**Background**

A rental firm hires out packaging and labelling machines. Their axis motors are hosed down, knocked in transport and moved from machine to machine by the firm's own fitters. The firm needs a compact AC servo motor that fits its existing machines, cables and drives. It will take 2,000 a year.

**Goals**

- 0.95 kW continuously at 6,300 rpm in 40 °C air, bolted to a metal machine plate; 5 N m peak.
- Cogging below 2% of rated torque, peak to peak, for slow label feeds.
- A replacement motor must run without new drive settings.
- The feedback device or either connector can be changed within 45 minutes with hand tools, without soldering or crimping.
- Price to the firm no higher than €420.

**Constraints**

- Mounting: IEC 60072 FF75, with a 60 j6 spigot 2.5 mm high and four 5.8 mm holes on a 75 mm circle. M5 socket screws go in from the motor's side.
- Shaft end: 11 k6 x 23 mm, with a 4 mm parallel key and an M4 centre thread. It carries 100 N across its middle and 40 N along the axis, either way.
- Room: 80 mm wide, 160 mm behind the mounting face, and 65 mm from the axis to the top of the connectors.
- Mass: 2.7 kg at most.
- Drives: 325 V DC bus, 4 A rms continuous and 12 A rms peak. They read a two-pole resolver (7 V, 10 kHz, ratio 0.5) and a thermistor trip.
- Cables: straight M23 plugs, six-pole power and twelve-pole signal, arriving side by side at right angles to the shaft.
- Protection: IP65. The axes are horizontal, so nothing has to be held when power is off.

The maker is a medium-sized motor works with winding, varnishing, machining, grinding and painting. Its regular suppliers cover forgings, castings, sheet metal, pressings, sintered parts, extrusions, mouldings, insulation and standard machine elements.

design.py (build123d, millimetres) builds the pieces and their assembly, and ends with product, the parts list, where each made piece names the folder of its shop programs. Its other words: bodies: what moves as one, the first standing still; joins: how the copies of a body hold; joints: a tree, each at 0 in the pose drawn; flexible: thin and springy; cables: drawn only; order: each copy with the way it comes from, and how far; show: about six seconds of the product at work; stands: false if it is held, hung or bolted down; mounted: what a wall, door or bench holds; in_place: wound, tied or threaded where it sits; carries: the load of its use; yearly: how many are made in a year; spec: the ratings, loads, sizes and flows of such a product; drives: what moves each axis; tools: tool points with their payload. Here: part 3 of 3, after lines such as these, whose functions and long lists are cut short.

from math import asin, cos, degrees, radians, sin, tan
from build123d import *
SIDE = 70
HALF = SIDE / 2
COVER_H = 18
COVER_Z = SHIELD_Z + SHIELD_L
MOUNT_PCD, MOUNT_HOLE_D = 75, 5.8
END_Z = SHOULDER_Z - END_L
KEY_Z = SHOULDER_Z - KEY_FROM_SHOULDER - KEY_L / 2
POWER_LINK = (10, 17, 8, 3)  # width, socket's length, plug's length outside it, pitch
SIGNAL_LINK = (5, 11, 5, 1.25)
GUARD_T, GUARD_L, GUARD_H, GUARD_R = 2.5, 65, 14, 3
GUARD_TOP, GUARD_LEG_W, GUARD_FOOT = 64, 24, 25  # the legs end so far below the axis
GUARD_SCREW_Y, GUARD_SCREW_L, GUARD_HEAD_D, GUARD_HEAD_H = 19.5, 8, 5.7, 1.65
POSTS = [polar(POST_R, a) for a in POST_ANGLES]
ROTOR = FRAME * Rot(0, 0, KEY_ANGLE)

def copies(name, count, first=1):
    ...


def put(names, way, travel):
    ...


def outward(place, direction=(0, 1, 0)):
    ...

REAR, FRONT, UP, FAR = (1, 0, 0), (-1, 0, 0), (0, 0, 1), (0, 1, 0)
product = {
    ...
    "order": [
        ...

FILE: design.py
        put("Resolver spacer-1", REAR, 35), {"put": ["Resolver key-1"], "path": [list(outward(ROTOR) * 1.5), [30, 0, 0]]},
        put("Resolver rotor-1", REAR, 30), put("Tab washer-1", REAR, 15), put("Resolver nut-1", REAR, 15),
        put("Resolver stator-1", REAR, 30), put(copies("Resolver clamp", 3), REAR, 25),
        put(copies("Clamp screw", 3), REAR, 30),  # the pin has set the resolver's stator to its zero
        put("Lead carrier-1", REAR, 30), put(copies("Carrier screw", len(POSTS)), REAR, 30),
        *[put(f"{name} socket-1", REAR, 15) for name in ("Phase", "Resolver", "Thermistor")], {"put": copies("Lead tie", 2), "in_place": "tied"},
        *[{"put": [f"{name} plug-1"], "path": [[0, 0, -link[2] - 0.5], [15, 0, 0]]} for name, link in (("Phase", POWER_LINK), ("Resolver", SIGNAL_LINK), ("Thermistor", SIGNAL_LINK))],
        put("@cover", REAR, 20), put(copies("Cover screw", 4), REAR, 25),
        put("Guard-1", UP, 65), put(copies("Guard screw", 2), FAR, 15), put(copies("Guard screw", 2, 3), (0, -1, 0), 15),
        put("Output key-1", outward(ROTOR), 10), put("Rating label-1", FAR, 10),
    ],
    "show": [
        {"move": {"shaft": -90}, "seconds": 0.7}, {"move": {"shaft": -180}, "seconds": 0.7}, {"move": {"shaft": 180}, "seconds": 1.3},
        {"move": {"shaft": 0}, "seconds": 0.8}, {"move": {"shaft": 1080}, "seconds": 2.5, "steady": True}],
    "stands": False,
    "mounted": ["Front flange-1"],
    "carries": [{"on": ["Shaft-1"], "newtons": 100}],
    "spec": {
        "size": [COVER_Z + COVER_H - END_Z, SIDE + 2 * (GUARD_T + GUARD_HEAD_H), HALF + GUARD_TOP],
        "grams": 2525,
        "volts": 325, "watts": 950, "ip": 65,
        "mates": [["Front flange-1", f"PCD {MOUNT_PCD}"]],
        "loads": [{"on": "Shaft-1", "newtons": 100, "way": [0, 0, -1], "at": [KEY_Z, 0, HALF]},
                  {"on": "Shaft-1", "newtons": 40, "way": [1, 0, 0], "at": [END_Z, 0, HALF]},
                  {"joint": "shaft", "newton_metres": 5}],
    },
}
